**Background**

A university flight laboratory studies how insects hover. Its students need a small craft of their own to measure and to break: a flapping-wing micro drone that hovers indoors on a fine two-wire tether. Nothing on the market is small enough to hover over a laboratory bench and simple enough for students to repair. The laboratory expects to use 20 craft a year.

**Goals**

- Lift its own weight and a 1.5 g payload in still air at about 20 °C.
- Hover for at least 60 s in each run.
- Let a student take the wings off and fit others without cutting, gluing or soldering.
- Give the same wing stroke on every craft, without anyone setting it by hand.
- Steering is not needed.

**Constraints**

- At every point of the beat the craft stays within a 160 mm circle seen from above, and is no more than 40 mm high. The tether and mast are not counted.
- It weighs no more than 2.5 g without payload and tether.
- It runs on 7.4 V and draws about 1.5 W in hover. The bench supply has an adjustable current limit and timer. Its two fine wires are soldered on, as there is no weight to spare for a plug.
- It accepts the laboratory's upright carbon mast, 0.7 mm in diameter, which carries steadying sails in later experiments.
- The maker is a small workshop for fine-detail 3D printing, with a bench for hand tools. It can't make moulds for 20 craft a year, and it has nobody who can build wings by hand.

## Design

**What 1.5 g of payload asks**

I expect a craft of about 2.1 g, so the wings must lift 3.6 g, or 35 mN. The 2.5 g limit decides the drive first. The smallest suitable gearmotor weighs 1.21 g. One motor for each wing would take 2.42 g and leave 0.08 g for the rest, so a single motor has to move everything.

**Four blades on two beams**

One pair of blades is the simplest layout. With half the blade area, it must beat 1.4 times as fast for the same lift: 24 Hz where four blades need 17. The motor has little torque left at that speed. A single swinging wing would also rock the frame against it.

I use two double-ended wings that cross like scissors on one upright pin. They swing in opposite directions, so their reactions largely cancel. Four blades then need only two connecting rods.

The span is 143 mm and the blades are 27 mm deep. With the motor under the blades, 27 mm plus a 20.1 mm motor would already be 47 mm, over the 40 mm limit. So the motor hangs beside the wing pivot, 17.2 mm away, and the blades swing beside it. The whole craft is 36.3 mm high.

**One motor, run above its rating**

The drive is a bought 6 mm coreless motor with a 25:1 planetary head. At 7.4 V its output stalls at 9 mN m and turns 30 times a second unloaded. I estimate that the wings take 3.9 mN m. The speed is then 30 × (1 − 3.9/9) = 17 turns a second, one beat per turn. Without the gearing the rotor would stall at about 9/25 = 0.36 mN m, far below what the wings take.

The motor's rating is 3 mN m, so it is overloaded by 30%. A larger motor would solve that but use up the mass. I keep the runs short instead, but that only limits the heat. Whether the gears and brushes stand 3.9 mN m stays open until the motor's maker confirms it; if they don't, the drive must change.

**Two reversals from one crank**

The crank has a throw of 5.5 mm, the rods are 15.2 mm long and each wing has a 9 mm lever. This gives a stroke of 75.6 degrees. Rod and lever together are 24.2 mm, while the crank reaches 17.2 + 5.5 = 22.7 mm from the pivot. The links therefore never straighten: they stay 42 degrees off their dead point and end the stroke without a stop.

The rods work on opposite sides of the frame, so a single shared throw would put the wings out of step. To reverse together they need throws 51 degrees apart at the outer end and 44 degrees at the inner end. I bend the throws 45 degrees apart.

Each wrist is set 11 or 13 degrees further from the frame than its blade. The blade can then close toward the frame while the lever stays at a useful angle. At the outer end the wings close to about 5 degrees, and bending should bring the blades together in a clap.

**Blades that twist by themselves**

A pitch linkage for each blade would add joints and mass. Instead, a stiff spar leads and a thin film trails, and the air twists the film. I expect about 45 degrees each way in the outer third and much less at the root.

The spar tapers from 1.2 to 0.6 mm, the rim is 0.45 mm and the film 0.04 mm. I estimate a peak rod force of 1.4 N. On the 9 mm lever that is 12.6 N mm, or 6.3 N mm per blade. The spar root then sees at most 6.3/0.17 = 37 MPa. That is high for a printed resin bent both ways 17 times a second, so the root must be checked against the resin's fatigue strength before release, and wing life has to be tested. A 1.4 mm root would see 23 MPa.

**A frame that opens for its wings**

The pivot pin needs support above and below both wings. That makes a closed window about 7 mm high, and a 27 mm blade won't pass through it. Holding the pin only from above would leave it bending under both rods.

So the lower arm is in two halves that overlap in two eyes. A push of 0.2 N springs the far half down by 1.8 mm, and the beams slide in between. The pivot pin then passes through both eyes and closes the loop.

Most members are 1 mm square. The two struts to the motor ring thicken from 1.3 to 2 mm toward the ring. The drive's torque and the rods' push on the crank bend them most at the foot, where I estimate 17 MPa in hover. A 1.3 mm foot would see (2/1.3)² = 2.4 times as much.

A 1 mm pad under the top bar takes the wings' lift. It also keeps the bar 0.4 mm above the crank's top arm, which would otherwise hit it.

**Printed resin, drilled holes, bent wire**

Without moulds or hand-built wings, I print the frame, wings and rods in resin. The wings lie flat, so the film is two whole layers and comes out in one piece with its rim. The frame also lies flat, so its layers run along every member. Small holes close up in printing, so all of them are drilled to size in jigs.

The crank is 0.6 mm stainless spring wire, bent on a former that fixes the throws. At stall the torque alone bends an arm with 9 N mm, which is 425 MPa, and the rods' push adds to it. A 0.5 mm wire would see 730 MPa and be half as stiff.

The pins are 0.5 mm wire. They sit without play in the frame and forks and run in 0.6 mm holes in the wings, with a drop of oil. Bushings would add mass and more pieces to fit. The wrist pins are of softer stainless steel, so that they take a head. Short bits of silicone sleeving hold the pins from below and keep the rods' eyes in place on the crank.

**Two wires to the bench**

The motor's red and black leads are soldered to two fine enamelled wires, twisted together, which run under the blades. The tether is soldered to their tinned ends and hangs down under the pivot. No wire outside the motor crosses a moving joint. The supply is set to 0.3 A and 90 s. Hover needs about 0.2 A and a stalled motor would draw about 0.45 A, so the limit more than halves the heat in a stalled motor. That still leaves about 1.5 W, more than in hover, so a jammed craft must be switched off at once.

**Building it and changing wings**

1. Thread the keepers and both rods over the crank's bends.
2. Bring the crank's top into the top bar.
3. Push the gearhead up into its ring, against two stop lugs, and glue it.
4. Lay the crank's tail in a slit across the motor's pulley, with the slit along the frame. Push a printed jig on from the side: its V seats on the motor, and a notched tongue slides the crank's upright onto the motor's axis. Glue the tail, and take the jig off when the glue has set.
5. Slide in the upper wing, then the lower, and push the pivot pin through.
6. Pin the forks to the wings and push on the last three keepers.

To change wings, unhook the payload, pull those three keepers, push out the three pins, spring the far half of the lower arm down and slide the wings out. Each wing has one wrist hole and a hub that is longer toward the other wing, so it works in one place and one way round only.

**Check against the brief**

- *Lift of 1.5 g payload:* to be tested. My estimates run from 3.0 to 4.5 g against the 3.6 g needed, so it may fall short, and the hanging tether comes on top. If it does, the blades must grow, for which the circle leaves about 15 mm of span, and the motor's load be worked out anew.
- *Runs of 60 s:* to be tested. The craft balances on paper with its payload on (see below). Even so it may topple without the steadying sails, so 60 s upright is to be tested, and so is the heat. If it topples, it needs the sails from the start, and the wings must lift them too. The shaft takes 3.9 mN m × 107 rad/s = 0.42 W of the 1.5 W. Most of the rest heats a 1.21 g motor, and the resin ring softens near 55 °C. Uncooled, 1.1 W would bring that mass, at about 0.5 J/g K, from 20 to 55 °C in some 20 s. So the cooling must be worked out before release, and unless it carries off enough, the ring needs a more heat-resistant resin or the motor a lighter load. No run may exceed 90 s.
- *Wing change:* met, with three pins and no glue or solder.
- *Same stroke without setting:* to be tested. The bent throws and drilled holes fix the stroke, and the jig centres the crank on the motor. Each 0.1 mm off the axis changes the 75.6 degrees by up to 1.7. By eye the crank could stand 0.3 mm off, which makes 5 degrees; I allow the jig 0.1 mm.
- *160 mm circle:* met, at about 145 mm with the blades twisted.
- *40 mm height:* met, at 36.3 mm, as long as the payload reaches no more than 28 mm below the lower arm.
- *2.5 g:* met on paper. The design figure is 1.92 g, and the pieces as sized add up to about 2.1 g. The first craft will be weighed.
- *7.4 V and 1.5 W:* the voltage is met if the supply is set above 7.4 V by the tether's drop, 0.2 A times its resistance. The power, 7.4 V × 0.2 A = 1.5 W, is to be tested.
- *Mast:* it has two 0.7 mm holes in line, 6.8 mm from the pivot. They leave a 0.7 mm mast no play, so the fit isn't shown until the laboratory's mast is measured and the drill chosen to suit.

The clearances are tight. Play and bending may leave only about 0.1 mm beside the rods, and the blades just meet at the clap, so the first craft is run up slowly. The motor also sits far off the line of lift. On the end post the payload would balance only part of it: 1.5 g × 9.4 mm against 1.21 g × 17.2 mm. The 6.7 g mm left over would tip the craft, and the crank and struts add to it. So the lower arm runs on past the end post, and the payload hangs by a thread and hook from a hole at its end. The motor's share is 20.8 g mm, and the crank, frame, rods and wires bring about 5.4 more. The blades are set 0.7 mm off the pivot, so their 3.6 g of lift acts about 0.5 mm toward the payload, which asks for another 1.8. The hole is therefore (20.8 + 5.4 + 1.8)/1.5 = 18.7 mm from the pivot. These are estimates, so the balance is to be tested on the first craft, and it holds only with the 1.5 g payload on. To fly without it, a dummy of the same mass must hang there.

The blades turn back at least 11 degrees short of the frame's plane, and I estimate that they pass the arm's end with 0.8 mm to spare. The payload must be no more than 6 mm wide and hang at least 10 mm under the arm, to stay below their rims. The tether pulls too. With its joint 33 mm to one side, each 0.1 g of it would tip the craft with 3.3 g mm, so the supply wires lead the joint to under the pivot. Finally, 1 to 2 N from the side can break the frame or a rod, so the craft is held by its motor. After a run with about 1 W of heat in it, the motor can burn fingers, so a nylon clip to grip it by comes with each craft and stays on the bench in flight.

The model that follows shows the craft alone, without the jig and the clip. No craft goes to the laboratory without its clip.

design.py (build123d, millimetres) builds the pieces and their assembly, and ends with product, the parts list, where each made piece names the folder of its shop programs. Its other words: bodies: what moves as one, the first standing still; joins: how the copies of a body hold; joints: a tree, each at 0 in the pose drawn; loops: pins that close a linkage; couples: gears, screws, belts and cables; cables: drawn only; order: each copy with the way it comes from, and how far; show: about six seconds of the product at work; along: threaded on before the wire is fixed; in_place: wound, tied or threaded where it sits; limbs: a latch, tab or flap that bends as part of its piece; yearly: how many are made in a year; spec: the ratings, loads, sizes and flows of such a product; drives: what moves each axis; tools: tool points with their payload; balances: it walks, flies, swims or balances; unit: two parts of one bought reducer or screw.

FILE: design.py
"""Four-winged printed hovering ornithopter, in its bench state without cells and sails."""

import math
from functools import cache

from build123d import *


# Linkage. The wing pivot is the z axis, the frame lies in x = 0 and the motor hangs toward -y.
# Rod and lever together are 1.5 mm longer than the crank's reach, so the links alone end the 76 degree stroke and nothing meets a post.
CRANK_Y = -17.2
THROW = 5.5
THROW_OFFSET = 45  # degrees between the two throws, which keeps the two wings nearly in step
CRANK_ANGLE = 193  # the lower throw, from +x
ROD_LENGTH = 15.2
LEVER = 9
LOWER_SIDE, UPPER_SIDE = -1, 1  # the side of the frame, along x, on which each wing is driven
LEVER_ANGLE = {LOWER_SIDE: 11, UPPER_SIDE: 13}  # each wrist lies this much further from the frame than its blade, which keeps the links off their dead point
PIN_WIRE, CRANK_WIRE = 0.5, 0.6  # the crank is one size up from the pins, for the rods' push
PIANO_WIRE = "stainless spring steel 301"
HEADING_WIRE = "stainless steel 304"  # softer than piano wire, so that the wrist pins take a head
PIN_HOLE, CRANK_HOLE = 0.6, 0.7  # running holes, as drilled; oiled, with no bushings
PIN_SEAT = 0.5  # frame and forks hold the pins without play
DRILL_STOCK = 0.01  # the holes close up by 0.1 or more in printing and are drilled to size; they are drawn just under the drill
BEND_R = 1
END_PLAY = 0.05  # inside the gearmotor
HUB_PLAY = 0.2  # under, between and over the two hubs
LEAD_IN = 0.15

# Double wings. Each has one wrist hole, and a hub that is longer toward the other wing, so that it runs in one place and one way round only.
SPAN = 143
BEAM_W, BEAM_H, BEAM_EDGE = 1.2, 1.6, 0.3
HUB_D = 1.8
HUB_OUTER, HUB_INNER = 1.1, 1.65  # from the beam's middle toward the frame, and toward the other wing
HUB_H = HUB_OUTER + HUB_INNER
WRIST_BOSS_D = 1.6
FAR_ARM, FAR_BOSS_D = 9.8, 1.4  # the other arm ends in a blind boss
BLADE_SIDE = 0.7  # both blades lie on one line, this far beside the pivot and away from the crank
FAR_ARM_SIDE = -0.2  # the far arm is set back from that line, to pass the end post
SPAR_D, SPAR_TIP_D, RIM_D, ROOT_RIB_D = 1.2, 0.6, 0.45, 0.6
RIM_ARCS = [(14, 90), (20, 20), (9, 70), (56, 32), (70, 20)]  # radius and angle, from the spar round the tip to the root, where the rim passes over the pulley
SPAR_END = SPAN / 2 - RIM_D / 2 - RIM_ARCS[0][0]
FILM = 0.04  # two printed layers
FILM_CHAMFER = 0.2  # wedge between rim and film, against tearing
BLADE_ROOT, BLADE_PITCH = 13.5, 45  # under air load the outer third of a blade twists this far each way

# Levels
LOWER_WING_Z = 27.1
UPPER_WING_Z = LOWER_WING_Z + 2 * HUB_INNER + HUB_PLAY
WINDOW_BOTTOM = LOWER_WING_Z - HUB_OUTER - HUB_PLAY
THRUST_PAD = 1  # under the top bar: takes the wings' lift and keeps the bar clear of the upper fork and the crank's top arm
WINDOW_TOP = UPPER_WING_Z + HUB_OUTER + HUB_PLAY + THRUST_PAD

# Frame
BAR, BAR_EDGE = 1, 0.15
STRUT_W, STRUT_T = 1.2, 1.3  # in the frame's plane, and across it
STRUT_FOOT_T = 2  # across it at the ring, where the drive's torque bends the struts most
TOP_BAR_Z = WINDOW_TOP + BAR / 2
BOSS_D, BOSS_PROUD = 1.9, 0.15
BOSS_H = BAR + BOSS_PROUD
BOSS_TOP = WINDOW_TOP + BOSS_H
LOWER_ARM_Z = WINDOW_BOTTOM - BOSS_PROUD - BAR / 2
STRUT_Y, END_POST_Y = -24.8, 9.4
PAYLOAD_Y = 18.7  # the lower arm runs on to here, where the payload balances the motor; the blades turn back on both sides of it
POST_Y = -7.7
# The two halves of the lower arm overlap in two eyes, and the pivot pin locks them into a closed loop.
# With the pin out, 0.2 N springs the far half down by 1.8 mm, and the beams slide in or out between the eyes.
LAP_GAP, LAP_Y, DIP_Y = 0.2, 4.5, 6.5
ENTRY_Y = 3.1  # where the beams come down onto the far half
LAP_Z = WINDOW_BOTTOM - BOSS_H - LAP_GAP - BAR / 2
MAST_Y = POST_Y + 0.9  # seats of the sails' carbon mast
MAST_HOLE = 0.7
RING_D, RING_BORE, RING_H, RING_TOP = 7.3, 6.05, 2, 16.1  # glued seat for the 6 mm gearhead, drilled in line with the crank's top bearing
SEAT_STOCK, DRILL_POINT = 0.03, 118  # left in the seat for the drill, and the drill's point
STOP_W, STOP_H, STOP_REACH = 1, 0.8, 0.6  # a lug on each strut's foot; the drill's point faces them, and the gearhead is pushed home against them

# Connecting rod
SHANK_W, SHANK_H = 0.8, 1.2
EYE_D, PRONG_D = 2, 1.8
EYE_LEAD_IN = 0.25  # just deep enough for the eye to pass the crank's bends
FORK_W, PRONG = 0.9, 0.6
FORK_LENGTH = 6.5
FORK_PLAY = 0.3
FORK_GAP = BEAM_H + FORK_PLAY
FORK_H = FORK_GAP + 2 * PRONG

# Pins, and their keepers: bits of silicone wire insulation that are pushed on, and pull off when the wings are stored
KEEPER_WALL = 0.25
KEEPER_GRIP = 0.04  # the 0.4 mm bore stretches over the wire, and is drawn this much under it
PIVOT_PIN_LENGTH, PIVOT_PIN_LEG, PIVOT_PIN_ANGLE = 14, 2, 70
PIVOT_PIN_Z = BOSS_TOP + PIN_WIRE / 2  # its bend lies in a notch of the boss, which keeps it from turning
PIVOT_KEEPER_LENGTH = LAP_Z - BAR / 2 - (PIVOT_PIN_Z - PIVOT_PIN_LENGTH)
WRIST_HEAD_D, WRIST_HEAD_H = 0.9, 0.25
WRIST_KEEPER_LENGTH = 0.6  # the upper pin's tail is cut short, to pass over the lower beam at the clap
WRIST_PIN_LENGTH = FORK_H + WRIST_KEEPER_LENGTH
EYE_KEEPER_FROM, EYE_KEEPER_ARC = 8, 40  # degrees round the crank's bends, on both sides of each eye

# Gearmotor, GM15 type: 6 mm coreless motor and two planetary stages of 5:1
MOTOR_D, MOTOR_LENGTH, BODY_LENGTH = 6, 20.1, 16.5
CAN_BOTTOM, CAN_TOP, CAN_WALL = 0.3, 10, 0.28
LUG_TOP, LUG_ANGLE, LUG_WIDTH = 11.5, -12, 60
DIMPLE_D, DIMPLE_DEPTH = 0.6, 0.15  # stakes the housing's three tabs to the motor
PULLEY_D, PULLEY_WAIST, PULLEY_FLANGE = 3, 1.4, 0.7
SLIT_W, SLIT_DEPTH = 0.65, 0.6  # keys the crank's tail; the builder saws and chamfers it with the bought pulley clamped, so that the gears bear nothing
LEAD_D, LEAD_Z, LEAD_ANGLE, LEAD_APART = 0.65, 0.35, -115, 3.2
NOTCH_W, NOTCH_H, STAKE_ANGLES = 0.8, 0.75, (-10, 130)
CAP_H, CAP_FLOOR = 2.2, 0.9
SHAFT_D, SHAFT_FIT = 0.7, 0.04
THRUST_D, THRUST_H = 1.2, 0.1
TUBE_D, TUBE_BORE, TUBE_BOTTOM, SLEEVE_H = 1.8, 1.4, 3.3, 1
MAGNET_D, MAGNET_H = 3.8, 5.8
COIL_D, COIL_WALL, COIL_BOTTOM, COIL_H = 5, 0.35, 2.5, 6.7
ROTOR_DISC_H, COMMUTATOR_D, COMMUTATOR_H = 0.5, 1.3, 1.2
BRUSH_T, BRUSH_H, BRUSH_Z = 0.06, 0.5, 1.5
MODULE, SUN_TEETH, PLANET_TEETH, RING_TEETH, BACKLASH = 0.1, 12, 18, 48, 0.02
GEAR_H, CARRIER_D, CARRIER_H, PEG_D = 1, 4.4, 0.5, 0.7
OUTPUT_D, SPIGOT_D = 1.5, 5.2
ORBIT = MODULE * (SUN_TEETH + PLANET_TEETH) / 2
STAGE_RATIO = 1 + RING_TEETH / SUN_TEETH
STAGE_H = GEAR_H + CARRIER_H + 2 * END_PLAY
STAGE_Z = [LUG_TOP + END_PLAY, LUG_TOP + END_PLAY + STAGE_H]
COVER_Z = STAGE_Z[1] + STAGE_H
COVER_LIP = 0.5

# Crankshaft
TAIL_Z = MOTOR_LENGTH - SLIT_DEPTH + CRANK_WIRE / 2
TAIL_FLAT, TAIL_REACH, TAIL_RISE = 1.9, 3.2, 1.9
LOOP_REACH, LOOP_H, LOOP_RISE = 2.4, 2.6, 0.8
WEB = SHANK_H / 2 + BEND_R  # half the length of a crank pin, from arm to arm: it is straight for the whole height of the eye
APEX = 1.7  # the arms between the two pins aim this far past the axis
CRANK_PROUD = 2.2  # short enough for the crank to enter the top bar from above the ring
BEAD_R, BEAD_APART = 1, 1

# Wiring, measured from the motor's axis
SUPPLY_D, SOLDER_D = 0.3, 0.8
RED_JOINT = [(-2, -10, 0.4), (-3.6, -12, 0.4)]
BLACK_JOINT = [(-5.7, -6.6, 0.4), (-6.9, -8.1, 0.4)]
RED_BOW = [(-6.4, -14.1, 0.3), (-9.9, -14.4, 0.2), (-13.1, -13, 0.2), (-15.2, -10.2, 0.2), (-15.5, -6.7, 0.2), (-14.3, -4.1, 0.2)]
BLACK_BOW = [(-9.1, -9.4, 0.3), (-11.7, -9.1, 0.2), (-13.4, -7.1, 0.2), (-13.5, -4.5, 0.2)]
TWIST_START, TWIST_END, TWIST_TURNS = Vector(-11.6, -1.2, 0.35), Vector(-2.3, 13.6, 0.35), 3  # the tinned ends beyond it lie under the wing pivot
END_APART, END_STAGGER, END_LENGTH, TINNED_D = 2, 3, 1.5, 0.35  # the tinned ends; plus is the longer, and the two can't touch

UP = (Align.CENTER, Align.CENTER, Align.MIN)
DOWN = (Align.CENTER, Align.CENTER, Align.MAX)


def polar(radius, angle, z=0.0):
    return Vector(radius * math.cos(math.radians(angle)), radius * math.sin(math.radians(angle)), z)


def heading(way):
    return math.degrees(math.atan2(way.Y, way.X))


def linkage(throw_angle, side):
    """Crank pin, wrist pin and wing heading for one throw."""
    pin = Vector(0, CRANK_Y) + polar(THROW, throw_angle)
    spread = math.degrees(math.acos((pin.length**2 + LEVER**2 - ROD_LENGTH**2) / (2 * pin.length * LEVER)))
    angle = heading(pin) + side * spread
    return pin, polar(LEVER, angle), angle - side * LEVER_ANGLE[side]


def stroke(side, drawn):
    """The ends of a wing's swing, from where it is drawn."""
    turns = [(linkage(angle, side)[2] - drawn + 180) % 360 - 180 for angle in range(360)]
    return [math.floor(10 * min(turns)) / 10, math.ceil(10 * max(turns)) / 10]


def pin_hole(at, diameter, length, lead_in=LEAD_IN):
    """Cuts an upright hole for a drill of that diameter, centred on at, with a lead-in at both ends."""
    radius = (diameter - DRILL_STOCK) / 2
    with Locations(at):
        Cylinder(radius, length, mode=Mode.SUBTRACT)
    for end in (0, 180):
        with Locations(Pos(at) * Rot(end, 0, 0) * Pos(0, 0, length / 2)):
            Cone(radius, radius + lead_in, lead_in, align=DOWN, mode=Mode.SUBTRACT)


# Holes as (centre, drill, length)
TOP_BAR_HOLES = [
    ((0, CRANK_Y, BOSS_TOP - BOSS_H / 2), CRANK_HOLE, BOSS_H),
    ((0, MAST_Y, BOSS_TOP - BOSS_H / 2), MAST_HOLE, BOSS_H),
    ((0, 0, BOSS_TOP - (BOSS_H + THRUST_PAD) / 2), PIN_SEAT, BOSS_H + THRUST_PAD),
]
LOWER_ARM_HOLES = [
    ((0, MAST_Y, LOWER_ARM_Z - BOSS_PROUD / 2), MAST_HOLE, BOSS_H),
    ((0, PAYLOAD_Y, LOWER_ARM_Z - BOSS_PROUD / 2), MAST_HOLE, BOSS_H),  # for the payload's hook, with the same drill
    ((0, 0, LAP_Z), PIN_SEAT, BAR),
    ((0, 0, WINDOW_BOTTOM - BOSS_H / 2), PIN_SEAT, BOSS_H),
]
EYE_HOLE, FORK_HOLE = ((0, 0, 0), CRANK_HOLE, SHANK_H), ((ROD_LENGTH, 0, 0), PIN_SEAT, FORK_H)
SEAT_SLOPE = 1 / math.tan(math.radians(DRILL_POINT / 2))
SEAT_DEPTH = BODY_LENGTH - (RING_TOP - RING_H) - SEAT_SLOPE * ((RING_BORE - MOTOR_D) / 2 + LEAD_IN)
MOTOR_SEAT = ((0, CRANK_Y, RING_TOP - RING_H), RING_BORE, SEAT_DEPTH)  # mouth, drill, depth


def wing_holes(side):
    """The pivot hole and the wrist hole of one wing."""
    return [((0, 0, side * (HUB_OUTER - HUB_INNER) / 2), PIN_HOLE, HUB_H), (tuple(polar(LEVER, side * LEVER_ANGLE[side])), PIN_HOLE, BEAM_H)]


def members(lines, width, thickness):
    """Bars with rounded edges in the frame's plane, along lines of (y, z) corners."""
    with BuildPart() as part:
        with BuildSketch(Plane.YZ):
            for line in lines:
                for start, end in zip(line, line[1:]):
                    way = Vector(end) - Vector(start)
                    with Locations(Vector(start) + way / 2):
                        SlotCenterToCenter(way.length, width, rotation=heading(way))
        extrude(amount=thickness / 2, both=True)
        fillet([edge for face in part.faces().filter_by(Axis.X) for edge in face.edges()], BAR_EDGE)
    return part.part


def strut(foot, top):
    """A strut in the frame's plane between two (y, z) points, which tapers from its foot."""
    way = Vector(0, *top) - Vector(0, *foot)
    with BuildPart() as part:
        for end, thickness in ((foot, STRUT_FOOT_T), (top, STRUT_T)):
            with BuildSketch(Plane((0, *end), x_dir=(1, 0, 0), z_dir=way)):
                RectangleRounded(thickness, STRUT_W, BAR_EDGE)
        loft()
    return part.part


def make_frame():
    bore, mouth, lug = (RING_BORE - SEAT_STOCK) / 2, RING_BORE / 2 + 2 * LEAD_IN, MOTOR_D / 2 - STOP_REACH
    foot, foot_z = (RING_D + RING_BORE) / 4, RING_TOP - RING_H + STRUT_W / 4
    knee, post_bottom = (STRUT_Y, LOWER_ARM_Z), (POST_Y, LOWER_ARM_Z)
    outer = [knee, (STRUT_Y, TOP_BAR_Z), (END_POST_Y, TOP_BAR_Z), (END_POST_Y, LOWER_ARM_Z)]
    far_half = [(PAYLOAD_Y, LOWER_ARM_Z), (DIP_Y, LOWER_ARM_Z), (LAP_Y, LAP_Z), (0, LAP_Z)]
    inner = [(POST_Y, TOP_BAR_Z), post_bottom, (0, LOWER_ARM_Z)]
    bars = members([outer, far_half, inner], BAR, BAR)
    struts = [strut((CRANK_Y - foot, foot_z), knee), strut((CRANK_Y + foot, foot_z), post_bottom)]
    with BuildPart() as frame:
        add([bars, *struts])
        with Locations((0, CRANK_Y, RING_TOP)):
            Cylinder(RING_D / 2, RING_H, align=DOWN)
            Box(STOP_W, RING_D + BAR, BODY_LENGTH + STOP_H - RING_TOP, align=UP)
        with BuildSketch(Plane(MOTOR_SEAT[0], x_dir=(1, 0, 0), z_dir=(0, -1, 0))):
            Polygon((0, -BAR), (mouth, -BAR), (mouth, 0), (bore, mouth - bore), (bore, SEAT_DEPTH + SEAT_SLOPE * SEAT_STOCK / 2),
                    (lug, SEAT_DEPTH + SEAT_SLOPE * (RING_BORE / 2 - lug)), (lug, 2 * RING_H), (0, 2 * RING_H), align=None)
        revolve(axis=Axis(MOTOR_SEAT[0], (0, 0, 1)), mode=Mode.SUBTRACT)
        for at, drill, length in TOP_BAR_HOLES + LOWER_ARM_HOLES:
            with Locations(at):
                Cylinder(BOSS_D / 2, length)
            pin_hole(at, drill, length)
        with BuildSketch(Plane((0, 0, PIVOT_PIN_Z - BEND_R), x_dir=polar(1, PIVOT_PIN_ANGLE), z_dir=polar(1, PIVOT_PIN_ANGLE - 90))):
            Rectangle(BEND_R, BEND_R, align=(Align.MIN, Align.MIN))
            with Locations((BEND_R, 0)):
                Circle(BEND_R - PIN_HOLE / 2, mode=Mode.SUBTRACT)
        extrude(amount=PIN_HOLE / 2, both=True, mode=Mode.SUBTRACT)
    return frame.part


def rim_section(x, diameter):
    """A round rim across the span at x; its underside runs out in a wedge toward the film."""
    radius = diameter / 2
    reach = radius + FILM_CHAMFER
    touch = polar(radius, math.degrees(math.acos(radius / reach)))
    with BuildSketch(Plane((x, 0, 0), x_dir=(0, 0, -1), z_dir=(1, 0, 0))) as section:
        with BuildLine():
            ThreePointArc((touch.X, touch.Y), (-radius, 0), (touch.X, -touch.Y))
            Polyline((touch.X, -touch.Y), (reach, 0), (touch.X, touch.Y))
        make_face()
    return section.sketch


def blade(neck):
    """Spar, rim and film of one blade, along +x and hanging toward -z; the spar starts at neck, on the beam."""
    with BuildLine() as rim:
        place, way, arcs = Vector(SPAR_END, 0), Vector(1, 0), []
        for radius, angle in RIM_ARCS:
            arcs.append(JernArc(place, way, radius, -angle))
            place, way = arcs[-1] @ 1, arcs[-1] % 1
    with BuildSketch(Plane.XZ.offset(-FILM / 2)) as film:
        with BuildLine():
            add(rim.line)
            Polyline(place, (place.X, 0), (SPAR_END, 0))
        make_face()
    start, root, end = rim_section(neck.X, SPAR_D).moved(Pos(0, neck.Y)), rim_section(BLADE_ROOT, SPAR_D), rim_section(SPAR_END, SPAR_TIP_D)
    tip_radius, tip_angle = RIM_ARCS[0]
    tip_axis = Axis((SPAR_END, 0, -tip_radius), (0, 1, 0))
    tip = [rim_section(SPAR_END, SPAR_TIP_D + (RIM_D - SPAR_TIP_D) * k / 6).rotate(tip_axis, tip_angle * k / 6) for k in range(7)]
    with BuildPart() as part:
        loft([start, root, end], ruled=True)
        loft(tip)
        sweep(tip[-1], path=Plane.XZ * Wire(arcs[1:]))
        extrude(film.sketch, amount=FILM, dir=(0, -1, 0))
        with Locations((place.X, 0, 0)):
            Cylinder(ROOT_RIB_D / 2, ROOT_RIB_D - place.Y, align=DOWN)
    return part.part


def double_wing(side):
    """The driven arm points along +x, and the clap lies toward side * y."""
    (hub, _, _), (wrist, _, _) = holes = wing_holes(side)
    line = Vector(0, side * BLADE_SIDE)
    near, far = Vector(wrist[0], line.Y), Vector(-FAR_ARM, side * FAR_ARM_SIDE)
    blades = [Pos(line) * blade(near - line), Pos(line) * Rot(0, 0, 180) * blade(line - far)]
    with BuildPart() as wing:
        for end in (near, far):
            with BuildSketch(Plane((0, 0, 0), x_dir=(0, 0, 1), z_dir=end)):
                RectangleRounded(BEAM_H, BEAM_W, BEAM_EDGE)
            extrude(amount=end.length)
        with Locations(hub):
            Cylinder(HUB_D / 2, HUB_H)
        with Locations(wrist):
            Cylinder(WRIST_BOSS_D / 2, BEAM_H)
        with Locations((near + Vector(wrist)) / 2):
            Box(WRIST_BOSS_D, abs(wrist[1] - near.Y), BEAM_H)  # the lug that carries the wrist's boss
        with Locations(far):
            Cylinder(FAR_BOSS_D / 2, BEAM_H)
        add(blades)
        for hole in holes:
            pin_hole(*hole)
    return wing.part


def make_wing():
    return double_wing(LOWER_SIDE)


def make_upper_wing():
    return double_wing(UPPER_SIDE)


def make_rod():
    web = ROD_LENGTH - FORK_LENGTH
    with BuildPart() as rod:
        with BuildSketch(Plane.XY.offset(FORK_GAP / 2), Plane.XY.offset(-FORK_H / 2)):
            with Locations((web + FORK_LENGTH / 2, 0)):
                SlotCenterToCenter(FORK_LENGTH, FORK_W)
            with Locations((ROD_LENGTH, 0)):
                Circle(PRONG_D / 2)
        extrude(amount=PRONG)
        with Locations((web, 0, 0)):
            Cylinder(FORK_W / 2, FORK_GAP)
        with BuildSketch(Plane.YZ):
            RectangleRounded(SHANK_W, SHANK_H, BAR_EDGE)
        extrude(amount=web)
        Cylinder(EYE_D / 2, SHANK_H)
        pin_hole(*EYE_HOLE, EYE_LEAD_IN)
        pin_hole(*FORK_HOLE)
    return rod.part


# Corners of the bent wires. The crank's lower throw points along +x.
CRANK_LINE = [
    Vector(TAIL_REACH, 0, TAIL_Z + TAIL_RISE),
    Vector(TAIL_FLAT, 0, TAIL_Z),
    Vector(-LOOP_REACH, 0, TAIL_Z),
    Vector(-LOOP_REACH, 0, TAIL_Z + LOOP_H),
    Vector(0, 0, TAIL_Z + LOOP_H + LOOP_RISE),
    Vector(0, 0, LOWER_WING_Z - WEB),
    polar(THROW, 0, LOWER_WING_Z - WEB),
    polar(THROW, 0, LOWER_WING_Z + WEB),
    polar(-APEX, -THROW_OFFSET / 2, (LOWER_WING_Z + UPPER_WING_Z) / 2),
    polar(THROW, -THROW_OFFSET, UPPER_WING_Z - WEB),
    polar(THROW, -THROW_OFFSET, UPPER_WING_Z + WEB),
    Vector(0, 0, UPPER_WING_Z + WEB),
    Vector(0, 0, BOSS_TOP + CRANK_PROUD),
]
PIVOT_PIN_LINE = [Vector(0, 0, -PIVOT_PIN_LENGTH), Vector(0, 0, 0), Vector(PIVOT_PIN_LEG, 0, 0)]


def bent_wire(corners, diameter):
    with BuildPart() as wire:
        with BuildLine() as path:
            FilletPolyline(*corners, radius=BEND_R)
        with BuildSketch(Plane(corners[0], z_dir=corners[1] - corners[0])):
            Circle(diameter / 2)
        sweep(path=path.wire())
    return wire.part


def make_crankshaft():
    return bent_wire(CRANK_LINE, CRANK_WIRE)


def make_pivot_pin():
    return bent_wire(PIVOT_PIN_LINE, PIN_WIRE)


def make_wrist_pin():
    with BuildPart() as pin:
        Cylinder(PIN_WIRE / 2, WRIST_PIN_LENGTH, align=DOWN)
        Cylinder(WRIST_HEAD_D / 2, WRIST_HEAD_H, align=UP)
    return pin.part


def make_pivot_keeper():
    return sleeve(PIN_WIRE + 2 * KEEPER_WALL, PIN_WIRE - KEEPER_GRIP, PIVOT_KEEPER_LENGTH, -PIVOT_KEEPER_LENGTH)


def make_wrist_keeper():
    return sleeve(PIN_WIRE + 2 * KEEPER_WALL, PIN_WIRE - KEEPER_GRIP, WRIST_KEEPER_LENGTH, -WRIST_KEEPER_LENGTH)


def make_eye_keeper():
    """It follows a bend about the z axis, which leaves the crank pin at +x."""
    with BuildPart() as keeper:
        with BuildSketch(Plane.XZ.rotated((0, 0, EYE_KEEPER_FROM))):
            with Locations((BEND_R, 0)):
                Circle(CRANK_WIRE / 2 + KEEPER_WALL)
                Circle((CRANK_WIRE - KEEPER_GRIP) / 2, mode=Mode.SUBTRACT)
        revolve(axis=Axis.Z, revolution_arc=EYE_KEEPER_ARC)
    return keeper.part


def bend_place(before, corner, after):
    """The middle of the crank's bend at corner, with x toward the point where the wire comes in from before."""
    way_in, way_out = (corner - before).normalized(), (after - corner).normalized()
    normal = way_in.cross(way_out).normalized()
    outward = way_in.cross(normal)
    start = corner - way_in * BEND_R * math.tan(math.radians(way_in.get_angle(way_out) / 2))
    return Plane(start - outward * BEND_R, x_dir=outward, z_dir=normal).location


# The parts of the bought gearmotor, about its axis, with z = 0 under the end cap.
def toothed(teeth, inner=1.25, outer=1.0, thinner=BACKLASH):
    """Involute outline with a tooth on +x; inner and outer are the depths from the pitch circle, in modules."""
    pitch = MODULE * teeth / 2
    base = pitch * math.cos(math.radians(20))
    involute = lambda r: math.tan(t := math.acos(min(base / r, 1))) - t
    half = lambda r: math.degrees(math.pi / (2 * teeth) - thinner / (2 * pitch) + involute(pitch) - involute(r))
    radii = (pitch - inner * MODULE, pitch, pitch + outer * MODULE)
    with BuildSketch() as outline:
        with BuildLine():
            for k in range(teeth):
                middle = 360 * k / teeth
                rise, fall = ([polar(r, middle + way * half(r)) for r in radii[::-way]] for way in (-1, 1))
                ThreePointArc(*rise)
                Line(rise[-1], fall[0])
                ThreePointArc(*fall)
                Line(fall[-1], polar(radii[0], middle + 360 / teeth - half(radii[0])))
        make_face()
    return outline.sketch


def sleeve(outside, bore, height, z=0.0):
    with BuildPart() as part:
        with BuildSketch(Plane.XY.offset(z)):
            Circle(outside / 2)
            Circle(bore / 2, mode=Mode.SUBTRACT)
        extrude(amount=height)
    return part.part


@cache
def lugged_plate():
    """The plate on the motor's face, with three lugs that key the gear housing."""
    with BuildSketch() as plate:
        with BuildLine():
            CenterArc((0, 0), MOTOR_D / 2, LUG_ANGLE - LUG_WIDTH / 2, LUG_WIDTH)
            Polyline(polar(MOTOR_D / 2, LUG_ANGLE - LUG_WIDTH / 2), (0, 0), polar(MOTOR_D / 2, LUG_ANGLE + LUG_WIDTH / 2))
        lug = make_face(mode=Mode.PRIVATE)
        Circle(SPIGOT_D / 2)
        with PolarLocations(0, 3):
            add(lug)
    return plate.sketch


def lead_ways():
    """Cuts the two grooves in which the leads run from the brushes out through the rim."""
    for side in (1, -1):
        with Locations(Rot(0, 0, LEAD_ANGLE) * Pos(-side * COMMUTATOR_D / 2, side * LEAD_APART / 2, 0)):
            Box(MOTOR_D, NOTCH_W, NOTCH_H, align=(Align.MIN, Align.CENTER, Align.MIN), mode=Mode.SUBTRACT)


def make_motor_can():
    with BuildPart() as can:
        with Locations((0, 0, CAN_BOTTOM)):
            Cylinder(MOTOR_D / 2, CAN_TOP - CAN_BOTTOM, align=UP)
        fillet(can.edges().sort_by(Axis.Z)[-1], CAN_WALL)
        Cylinder(MOTOR_D / 2 - CAN_WALL, CAN_TOP - CAN_WALL, align=UP, mode=Mode.SUBTRACT)
        with Locations((0, 0, TUBE_BOTTOM)):
            Cylinder(TUBE_D / 2, LUG_TOP - TUBE_BOTTOM, align=UP)
            Cylinder(TUBE_BORE / 2, LUG_TOP - TUBE_BOTTOM, align=UP, mode=Mode.SUBTRACT)
        lead_ways()
        with Locations(*[Rot(0, 0, angle) * Pos(MOTOR_D / 2, 0, 0) for angle in STAKE_ANGLES]):
            Box(NOTCH_W, NOTCH_W, NOTCH_H, align=UP, mode=Mode.SUBTRACT)
    return can.part


def make_brush():
    """A leaf that lies on the commutator; its leg goes down through the end cap to the lead."""
    outer, inner, top = (LEAD_APART + BRUSH_H) / 2, (LEAD_APART - BRUSH_H) / 2, BRUSH_Z + BRUSH_H
    with BuildPart() as brush:
        with BuildSketch(Plane.YZ.offset(-COMMUTATOR_D / 2 - BRUSH_T)):
            Polygon((inner, END_PLAY), (outer, END_PLAY), (outer, top), (-BRUSH_H, top), (-BRUSH_H, BRUSH_Z), (inner, BRUSH_Z), align=None)
        extrude(amount=BRUSH_T)
    return brush.part


def make_end_cap():
    brush = make_brush()
    with BuildPart() as cap:
        Cylinder(MOTOR_D / 2 - CAN_WALL, CAP_H, align=UP)
        with Locations((0, 0, CAP_FLOOR)):
            Cylinder(CARRIER_D / 2, CAP_H, align=UP, mode=Mode.SUBTRACT)
        lead_ways()
        with PolarLocations(0, 2, LEAD_ANGLE):
            add(brush, mode=Mode.SUBTRACT)
    return cap.part


def make_thrust_plate():
    with BuildPart() as plate:
        Cylinder(THRUST_D / 2, THRUST_H, align=UP)
    return plate.part


def make_magnet():
    return sleeve(MAGNET_D, TUBE_D, MAGNET_H)


def make_sleeve_bearing():
    return sleeve(TUBE_BORE, SHAFT_D + SHAFT_FIT, SLEEVE_H)


def make_rotor_shaft():
    with BuildPart() as shaft:
        with Locations((0, 0, CAP_FLOOR + THRUST_H)):
            Cylinder(SHAFT_D / 2, STAGE_Z[1] - CAP_FLOOR - THRUST_H - 4 * END_PLAY, align=UP)
        chamfer(shaft.edges().filter_by(GeomType.CIRCLE), LEAD_IN)
    return shaft.part


def make_commutator():
    with BuildPart() as commutator:
        with Locations((0, 0, COIL_BOTTOM)):
            Cylinder(COMMUTATOR_D / 2, COMMUTATOR_H, align=DOWN)
            with PolarLocations(COMMUTATOR_D / 2, 3):
                Box(LEAD_IN, BRUSH_T, COMMUTATOR_H, align=DOWN, mode=Mode.SUBTRACT)
            Cylinder(COIL_D / 2 - COIL_WALL, ROTOR_DISC_H, align=UP)
        Hole(SHAFT_D / 2)
    return commutator.part


def make_coil():
    return sleeve(COIL_D, COIL_D - 2 * COIL_WALL, COIL_H, COIL_BOTTOM)


def gear(teeth, bore):
    outline = toothed(teeth)
    with BuildPart() as wheel:
        extrude(outline, amount=GEAR_H, dir=(0, 0, 1))
        Hole(bore / 2)
    return wheel.part


def make_pinion():
    return gear(SUN_TEETH, SHAFT_D)


def make_planet():
    return gear(PLANET_TEETH, PEG_D + SHAFT_FIT)


def make_motor_plate():
    outline = lugged_plate()
    with BuildPart() as plate:
        extrude(outline.moved(Pos(0, 0, CAN_TOP)), amount=LUG_TOP - CAN_TOP, dir=(0, 0, 1))
        Cylinder(TUBE_D / 2, LUG_TOP, align=UP, mode=Mode.SUBTRACT)
    return plate.part


def make_gear_housing():
    seat, gaps = lugged_plate(), toothed(RING_TEETH, inner=0.8, outer=1.25, thinner=-BACKLASH)
    with BuildPart() as housing:
        with Locations((0, 0, CAN_TOP)):
            Cylinder(MOTOR_D / 2, BODY_LENGTH - COVER_LIP - CAN_TOP, align=UP)
        extrude(seat.moved(Pos(0, 0, CAN_TOP)), amount=LUG_TOP - CAN_TOP, dir=(0, 0, 1), mode=Mode.SUBTRACT)
        extrude(gaps.moved(Pos(0, 0, LUG_TOP)), amount=COVER_Z - LUG_TOP, dir=(0, 0, 1), mode=Mode.SUBTRACT)
        with Locations((0, 0, COVER_Z)):
            Cylinder(SPIGOT_D / 2, BODY_LENGTH, align=UP, mode=Mode.SUBTRACT)
        with Locations((0, 0, (CAN_TOP + LUG_TOP) / 2)), PolarLocations((MOTOR_D + DIMPLE_D) / 2 - DIMPLE_DEPTH, 3, LUG_ANGLE + LUG_WIDTH):
            Sphere(DIMPLE_D / 2, mode=Mode.SUBTRACT)
    return housing.part


def make_front_cover():
    with BuildPart() as cover:
        with Locations((0, 0, BODY_LENGTH)):
            Cylinder(MOTOR_D / 2, COVER_LIP, align=DOWN)
            chamfer(cover.edges().sort_by(Axis.Z)[-1], LEAD_IN)
            Cylinder(SPIGOT_D / 2, BODY_LENGTH - COVER_Z, align=DOWN)
        Cylinder((OUTPUT_D + SHAFT_FIT) / 2, BODY_LENGTH, align=UP, mode=Mode.SUBTRACT)
    return cover.part


def carrier_plate(z):
    """A disc with three pegs that hang into the planets at level z."""
    with Locations((0, 0, z + GEAR_H + END_PLAY)):
        Cylinder(CARRIER_D / 2, CARRIER_H, align=UP)
        with PolarLocations(ORBIT, 3):
            Cylinder(PEG_D / 2, GEAR_H, align=DOWN)


def make_first_carrier():
    sun = toothed(SUN_TEETH)
    with BuildPart() as carrier:
        carrier_plate(STAGE_Z[0])
        extrude(sun.moved(Pos(0, 0, STAGE_Z[1] - END_PLAY) * Rot(0, 0, SUN_PHASE)), amount=GEAR_H + END_PLAY, dir=(0, 0, 1))
        with Locations((0, 0, STAGE_Z[1] - 3 * END_PLAY)):
            Cylinder((SHAFT_D + SHAFT_FIT) / 2, CARRIER_H, align=DOWN, mode=Mode.SUBTRACT)
    return carrier.part


def make_output_carrier():
    foot, lip = BODY_LENGTH + END_PLAY, MOTOR_LENGTH - PULLEY_FLANGE
    with BuildPart() as output:
        with BuildSketch(Plane.XZ):
            Polygon((0, COVER_Z - END_PLAY), (OUTPUT_D / 2, COVER_Z - END_PLAY), (OUTPUT_D / 2, foot), (PULLEY_D / 2, foot), (PULLEY_D / 2, foot + PULLEY_FLANGE),
                    (PULLEY_WAIST / 2, (foot + PULLEY_FLANGE + lip) / 2), (PULLEY_D / 2, lip), (PULLEY_D / 2, MOTOR_LENGTH), (0, MOTOR_LENGTH), align=None)
        revolve(axis=Axis.Z)
        carrier_plate(STAGE_Z[1])
        with Locations((0, 0, MOTOR_LENGTH)):
            Box(2 * PULLEY_D, SLIT_W, SLIT_DEPTH, align=DOWN, mode=Mode.SUBTRACT)
        chamfer(output.edges().filter_by(Axis.X).group_by(Axis.Z)[-1], LEAD_IN)
    return output.part


def make_glue_bead():
    """Two drops of epoxy that close the pulley's slit over the crank's tail."""
    with BuildPart() as bead:
        with Locations((BEAD_APART / 2, 0, MOTOR_LENGTH), (-BEAD_APART / 2, 0, MOTOR_LENGTH)):
            Sphere(BEAD_R, arc_size1=0, align=UP)
    return bead.part

# Places
MOTOR = Pos(0, CRANK_Y, 0)
CRANK = MOTOR * Rot(0, 0, CRANK_ANGLE)
LOWER_PIN, LOWER_WRIST, LOWER_WING_ANGLE = linkage(CRANK_ANGLE, LOWER_SIDE)
UPPER_PIN, UPPER_WRIST, UPPER_WING_ANGLE = linkage(CRANK_ANGLE - THROW_OFFSET, UPPER_SIDE)
LOWER, UPPER = Vector(0, 0, LOWER_WING_Z), Vector(0, 0, UPPER_WING_Z)
CARRIER_ANGLES = [CRANK_ANGLE * STAGE_RATIO, CRANK_ANGLE]
ROTOR = MOTOR * Rot(0, 0, CRANK_ANGLE * STAGE_RATIO**2)
FIRST_CARRIER = MOTOR * Rot(0, 0, CARRIER_ANGLES[0])
PLANETS = [
    MOTOR * Rot(0, 0, angle + turn) * Pos(ORBIT, 0, z) * Rot(0, 0, -(angle + turn) * RING_TEETH / PLANET_TEETH)
    for angle, z in zip(CARRIER_ANGLES, STAGE_Z) for turn in (0, 120, 240)
]
SUN_PHASE = 180 / SUN_TEETH
PIN_CORNERS = [k for k, corner in enumerate(CRANK_LINE) if math.isclose(math.hypot(corner.X, corner.Y), THROW)]
EYE_KEEPERS = [CRANK * bend_place(CRANK_LINE[k - way], CRANK_LINE[k], CRANK_LINE[k + way]) for k, way in zip(PIN_CORNERS, (-1, 1, -1, 1))]
WRISTS = [LOWER_WRIST + LOWER, UPPER_WRIST + UPPER]

if __name__ == "__main__":
    rod, wrist_pin, wrist_keeper, eye_keeper = make_rod(), make_wrist_pin(), make_wrist_keeper(), make_eye_keeper()
    brush, bearing, planet = make_brush(), make_sleeve_bearing(), make_planet()
    assembly = Compound(children=[
        Location() * make_frame(),  # Frame-1
        Pos(LOWER) * Rot(0, 0, LOWER_WING_ANGLE) * make_wing(),  # Wing-1
        Pos(UPPER) * Rot(0, 0, UPPER_WING_ANGLE) * make_upper_wing(),  # Upper wing-1
        Pos(LOWER_PIN + LOWER) * Rot(0, 0, heading(LOWER_WRIST - LOWER_PIN)) * rod,  # Rod-1
        Pos(UPPER_PIN + UPPER) * Rot(0, 0, heading(UPPER_WRIST - UPPER_PIN)) * rod,  # Rod-2
        CRANK * make_crankshaft(),  # Crankshaft-1
        *[place * eye_keeper for place in EYE_KEEPERS],  # Eye keeper
        Pos(0, 0, PIVOT_PIN_Z) * Rot(0, 0, PIVOT_PIN_ANGLE) * make_pivot_pin(),  # Pivot pin-1
        Pos(0, 0, LAP_Z - BAR / 2) * make_pivot_keeper(),  # Pivot keeper-1
        *[Pos(wrist) * Pos(0, 0, FORK_H / 2) * wrist_pin for wrist in WRISTS],  # Wrist pin
        *[Pos(wrist) * Pos(0, 0, -FORK_H / 2) * wrist_keeper for wrist in WRISTS],  # Wrist keeper
        CRANK * make_glue_bead(),  # Glue bead-1
        MOTOR * make_motor_can(),  # Motor can-1
        MOTOR * make_end_cap(),  # End cap-1
        MOTOR * Pos(0, 0, CAP_FLOOR) * make_thrust_plate(),  # Thrust plate-1
        *[MOTOR * Rot(0, 0, LEAD_ANGLE + turn) * brush for turn in (0, 180)],  # Brush
        MOTOR * Pos(0, 0, CAN_TOP - CAN_WALL - MAGNET_H) * make_magnet(),  # Magnet-1
        *[MOTOR * Pos(0, 0, z) * bearing for z in (TUBE_BOTTOM, LUG_TOP - SLEEVE_H)],  # Sleeve bearing
        ROTOR * make_rotor_shaft(),  # Rotor shaft-1
        ROTOR * make_commutator(),  # Commutator-1
        ROTOR * make_coil(),  # Coil-1
        ROTOR * Pos(0, 0, STAGE_Z[0]) * Rot(0, 0, SUN_PHASE) * make_pinion(),  # Pinion-1
        MOTOR * make_motor_plate(),  # Motor plate-1
        MOTOR * make_gear_housing(),  # Gear housing-1
        MOTOR * make_front_cover(),  # Front cover-1
        *[place * planet for place in PLANETS],  # Planet
        FIRST_CARRIER * make_first_carrier(),  # First carrier-1
        CRANK * make_output_carrier(),  # Output carrier-1
    ])


def run(points, diameter, finish):
    """A wire on the frame through points that are measured from the motor's axis."""
    spots = [Vector(0, CRANK_Y) + Vector(p) for p in points]
    ways = [(spots[min(k + 1, len(spots) - 1)] - spots[max(k - 1, 0)]).normalized() for k in range(len(spots))]
    return {"d": diameter, "finish": finish, "through": [["frame", list(spot), list(way)] for spot, way in zip(spots, ways)]}


def lead(side, end):
    """From a brush's leg along its groove, and on to the soldered joint."""
    beside = polar(side * LEAD_APART / 2, LEAD_ANGLE + 90, LEAD_Z)
    return [beside + polar(reach, LEAD_ANGLE) for reach in (-side * COMMUTATOR_D / 2, MOTOR_D / 2)] + [end]


def twist(phase):
    """One strand of the twisted pair."""
    way = (TWIST_END - TWIST_START) / (4 * TWIST_TURNS)
    across = way.cross(Vector(0, 0, 1)).normalized()
    rounds = [polar(SUPPLY_D * 0.55, phase + 90 * k) for k in range(4 * TWIST_TURNS + 1)]
    return [TWIST_START + way * k + across * r.X + Vector(0, 0, r.Y) for k, r in enumerate(rounds)]


def supply_end(side):
    """The tinned end of one supply wire, bent away from the other."""
    way = (TWIST_END - TWIST_START).normalized()
    start = TWIST_END + way * (END_APART + END_STAGGER * (side < 0)) + way.cross(Vector(0, 0, side * END_APART / 2))
    return [start, start + way * END_LENGTH]


def wing_way(side, angle, z):
    """Out of the fork, along the beam until its bare part lies over the lower arm, down past the fork onto the sprung far half, through the lap, and away."""
    under = WINDOW_BOTTOM - BOSS_H - BEAM_H / 2 - LAP_GAP / 2
    out = (polar(LEVER, LEVER_ANGLE[side]).Y + (PRONG_D + BEAM_W) / 2) / abs(polar(1, angle).X)
    drop = (FORK_H + BEAM_H + LAP_GAP) / 2
    return [[0, out, 0], list(polar(LEVER / 2, angle)), [0, 0, -drop], [0, ENTRY_Y - out, 0], [0, 0, under - z + drop],
            [0, -2 * ENTRY_Y, 0], [0, 0, -2 * HUB_H], [0, 3 * END_POST_Y, 0]]


def hinge(name, on, moves, at, **more):
    return {"name": name, "type": "hinge", "on": on, "moves": moves, "at": list(at), "axis": [0, 0, 1], **more}


def keeper(length, finish, grams):
    return {"bought": f"silicone sleeving, 0.4 mm bore, cut {length:.1f} mm long", "material": "silicone", "finish": finish, "grams": grams}


def printed(folder, finish):
    return {"folder": folder, "material": "resin", "finish": finish}


def bent(folder, material=PIANO_WIRE):
    return {"folder": folder, "material": material, "finish": "stainless steel"}


def unit_part(material, finish, grams):
    return {"bought": "GM15 planetary gearbox motor 6 x 20 mm, 25:1, run at 7.4 V 1.5 W", "material": material, "finish": finish, "grams": grams}


AXIS = Vector(0, CRANK_Y)
STATOR = ["Motor can-1", "End cap-1", "Thrust plate-1", "Brush-1", "Brush-2", "Magnet-1", "Sleeve bearing-1", "Sleeve bearing-2", "Motor plate-1", "Gear housing-1", "Front cover-1"]
ROTOR_PARTS = ["Rotor shaft-1", "Commutator-1", "Coil-1", "Pinion-1"]
GEAR_PARTS = [f"Planet-{k}" for k in range(1, 7)] + ["First carrier-1", "Output carrier-1"]
CLOCKWISE = [0, 0, -1]  # the way the drive runs, seen from above: the lower rod's eye then draws back ahead of the upper blade
BLADES = [
    ("left blade", "Wing-1", 1, LOWER_SIDE, LOWER_WING_ANGLE, LOWER_WING_Z),
    ("right blade", "Wing-1", -1, LOWER_SIDE, LOWER_WING_ANGLE, LOWER_WING_Z),
    ("near blade", "Upper wing-1", 1, UPPER_SIDE, UPPER_WING_ANGLE, UPPER_WING_Z),
    ("far blade", "Upper wing-1", -1, UPPER_SIDE, UPPER_WING_ANGLE, UPPER_WING_Z),
]
# One beat: the crank's turn, and how far the blades trail behind their spars
BEAT = [(0, 0), (25, 1), (85, 0), (105, -0.15), (155, -1), (210, -1), (265, 0), (325, 1), (360, 1)]
CRANK_DROP = BOSS_H + CRANK_PROUD + END_PLAY / 2

product = {
    "name": "Four-winged printed hovering ornithopter",
    "yearly": 20,
    "pieces": {
        "Frame": printed("frame", "#e6dfc8 plastic"),
        "Wing": printed("wing", "frosted clear plastic"),
        "Upper wing": printed("upper_wing", "frosted clear plastic"),
        "Rod": printed("rod", "#e6dfc8 plastic"),
        "Crankshaft": bent("crankshaft"),
        "Pivot pin": bent("pivot_pin"),
        "Wrist pin": bent("wrist_pin", HEADING_WIRE),
        "Pivot keeper": keeper(PIVOT_KEEPER_LENGTH, "#c4c2bc rubber", 0.002),
        "Wrist keeper": keeper(WRIST_KEEPER_LENGTH, "black rubber", 0.0004),
        "Eye keeper": keeper(BEND_R * math.radians(EYE_KEEPER_ARC), "black rubber", 0.0005),
        "Glue bead": {"bought": "epoxy resin glue, two drops", "material": "epoxy", "finish": "#ddd5d5 plastic", "grams": 0.003},
        "Motor can": unit_part("steel", "nickel steel", 0.46),
        "End cap": unit_part("PA6", "black plastic", 0.035),
        "Thrust plate": unit_part("steel", "steel", 0.001),
        "Brush": unit_part("phosphor bronze", "bronze", 0.001),
        "Magnet": unit_part("neodymium magnet", "nickel", 0.36),
        "Sleeve bearing": unit_part("sintered bronze", "bronze", 0.007),
        "Rotor shaft": unit_part("steel", "steel", 0.035),
        "Commutator": unit_part("PA6", "brass", 0.012),
        "Coil": unit_part("copper", "copper", 0.09),
        "Pinion": unit_part("acetal (POM)", "white plastic", 0.001),
        "Motor plate": unit_part("PA6", "grey plastic", 0.04),
        "Gear housing": unit_part("PA6", "black plastic", 0.05),
        "Front cover": unit_part("PA6", "black plastic", 0.045),
        "Planet": unit_part("acetal (POM)", "white plastic", 0.003),
        "First carrier": unit_part("acetal (POM)", "white plastic", 0.013),
        "Output carrier": unit_part("PA6", "#d5cccc plastic", 0.033),
    },
    "bodies": {
        "frame": ["Frame-1", "Pivot pin-1", "Pivot keeper-1", *STATOR],
        "crank": ["Crankshaft-1", "Output carrier-1", "Glue bead-1", *[f"Eye keeper-{k}" for k in range(1, 5)]],
        "lower rod": ["Rod-1", "Wrist pin-1", "Wrist keeper-1"],
        "upper rod": ["Rod-2", "Wrist pin-2", "Wrist keeper-2"],
        "lower wing": ["Wing-1"],
        "upper wing": ["Upper wing-1"],
        "rotor": ROTOR_PARTS,
        "first carrier": ["First carrier-1"],
        **{f"planet {k}": [f"Planet-{k}"] for k in range(1, 7)},
    },
    "joins": [
        ["Gear housing-1", "Frame-1", "glue"],
        # The slit carries the torque; the tail is slid along it until the crank stands on the motor's axis, and then glued
        ["Crankshaft-1", "Output carrier-1", "glue"],
        ["Glue bead-1", "Output carrier-1", "glue"],
        # Each pin is caught between its head or bend and a keeper
        ["Pivot keeper-1", "Pivot pin-1", "press"],
        *[[f"Wrist keeper-{k}", f"Wrist pin-{k}", "press"] for k in (1, 2)],
        *[[f"Eye keeper-{k}", "Crankshaft-1", "press"] for k in range(1, 5)],
    ],
    "joints": [
        hinge("crank", "frame", "crank", AXIS + Vector(0, 0, BODY_LENGTH), axis=CLOCKWISE),
        hinge("lower crank pin", "crank", "lower rod", LOWER_PIN + LOWER),
        hinge("upper crank pin", "crank", "upper rod", UPPER_PIN + UPPER),
        hinge("lower wing", "frame", "lower wing", LOWER, range=stroke(LOWER_SIDE, LOWER_WING_ANGLE)),
        hinge("upper wing", "frame", "upper wing", UPPER, range=stroke(UPPER_SIDE, UPPER_WING_ANGLE)),
        hinge("rotor", "frame", "rotor", AXIS + Vector(0, 0, CAN_TOP), axis=CLOCKWISE),
        hinge("first carrier", "frame", "first carrier", AXIS + Vector(0, 0, STAGE_Z[1]), axis=CLOCKWISE),
        *[hinge(f"planet {k}", "first carrier" if k <= 3 else "crank", f"planet {k}", place.position + Vector(0, 0, GEAR_H / 2), axis=CLOCKWISE) for k, place in enumerate(PLANETS, 1)],
    ],
    "loops": [
        {"between": ["lower rod", "lower wing"], "at": list(LOWER_WRIST + LOWER), "axis": [0, 0, 1]},
        {"between": ["upper rod", "upper wing"], "at": list(UPPER_WRIST + UPPER), "axis": [0, 0, 1]},
    ],
    "couples": [
        {"follows": "first carrier", "drive": "crank", "ratio": STAGE_RATIO, "between": ["First carrier-1", "Output carrier-1"], "unit": True},
        {"follows": "rotor", "drive": "first carrier", "ratio": STAGE_RATIO, "between": ["Pinion-1", "First carrier-1"], "unit": True},
        *[{"follows": f"planet {k}", "drive": "first carrier", "ratio": -RING_TEETH / PLANET_TEETH, "between": [f"Planet-{k}", "First carrier-1"], "unit": True} for k in (1, 2, 3)],
        *[{"follows": f"planet {k}", "drive": "crank", "ratio": -RING_TEETH / PLANET_TEETH, "between": [f"Planet-{k}", "Output carrier-1"], "unit": True} for k in (4, 5, 6)],
    ],
    # The air alone twists a blade, and the twist builds up along its rim: with 45 degrees in the outer third there are 9 at the pulley and 16 at the strut.
    "limbs": [
        {"name": name, "of": wing_copy, "box": [[min(end * BLADE_ROOT, end * SPAN), -HUB_D, -SPAN / 4], [max(end * BLADE_ROOT, end * SPAN), HUB_D, HUB_H]],
         "at": list(polar(end * BLADE_ROOT, angle, z) + polar(side * BLADE_SIDE, angle + 90)), "axis": list(polar(end, angle)), "range": [-BLADE_PITCH, BLADE_PITCH]}
        for name, wing_copy, end, side, angle, z in BLADES
    ],
    # The wings hold it to 17 beats a second at 3.9 mN m, which is over its rating, so a run lasts 90 s at most.
    "drives": [{"joint": "crank", "by": ["Motor can-1", "Coil-1"], "rated": 0.003, "peak": 0.009, "speed": 10800}],
    "tools": [{"on": "Frame-1", "at": [0, PAYLOAD_Y, LOWER_ARM_Z], "payload_kg": 0.0015}],
    "balances": True,
    # Supply: one rail, 7.4 V and about 0.2 A (0.45 A at stall), from a bench supply that is also the switch, with its limit at 0.3 A and its timer at 90 s.
    # The tether's two fine wires, or the cells, are soldered to the tinned ends; the tether hangs down under the wing pivot.
    # Plus runs through an enamelled wire and the red lead to one brush, and back from the other through the black lead and the second wire.
    "cables": [
        run(lead(1, RED_JOINT[0]), LEAD_D, "#d8402c plastic"),
        run(lead(-1, BLACK_JOINT[0]), LEAD_D, "black plastic"),
        run(RED_JOINT, SOLDER_D, "tin"),
        run(BLACK_JOINT, SOLDER_D, "tin"),
        run([RED_JOINT[1], *RED_BOW, *twist(180), supply_end(-1)[0]], SUPPLY_D, "copper"),
        run([BLACK_JOINT[1], *BLACK_BOW, *twist(0), supply_end(1)[0]], SUPPLY_D, "copper"),
        *[run(supply_end(side), TINNED_D, "tin") for side in (-1, 1)],
    ],
    "order": [
        {"put": ["Frame-1"]},
        {"group": "crank", "steps": [
            {"put": ["Crankshaft-1"]},
            {"put": ["Eye keeper-1"], "in_place": "threaded"},
            {"put": ["Rod-1"], "along": "Crankshaft-1"},
            {"put": ["Eye keeper-2", "Eye keeper-3"], "in_place": "threaded"},
            {"put": ["Rod-2"], "along": "Crankshaft-1"},
            {"put": ["Eye keeper-4"], "in_place": "threaded"},
        ]},
        {"put": ["@crank"], "path": [[0, 0, -CRANK_DROP], list(polar(25, heading(UPPER_PIN - UPPER_WRIST)))]},
        {"put": [*STATOR, *ROTOR_PARTS, *GEAR_PARTS], "from": [0, 0, -1], "travel": 25},
        {"put": ["Glue bead-1"], "in_place": "poured"},
        {"put": ["Upper wing-1"], "path": wing_way(UPPER_SIDE, UPPER_WING_ANGLE, UPPER_WING_Z)},
        {"put": ["Wing-1"], "path": wing_way(LOWER_SIDE, LOWER_WING_ANGLE, LOWER_WING_Z)},
        {"put": ["Pivot pin-1"], "from": [0, 0, 1], "travel": 16},
        {"put": ["Wrist pin-1", "Wrist pin-2"], "from": [0, 0, 1], "travel": 8},
        {"put": ["Pivot keeper-1", "Wrist keeper-1", "Wrist keeper-2"], "from": [0, 0, -1], "travel": 6},
    ],
    "show": [
        {"move": {"crank": 360 * beat + end, **{name: -side * lean * BLADE_PITCH for name, _, _, side, *_ in BLADES}},
         "seconds": (end - start) / 180, "steady": True}
        for beat in range(3) for (start, _), (end, lean) in zip(BEAT, BEAT[1:])
    ],
    "spec": {"grams": 1.92, "volts": 7.4, "watts": 1.5, "loads": [{"joint": "crank", "newton_metres": 0.009}]},
}
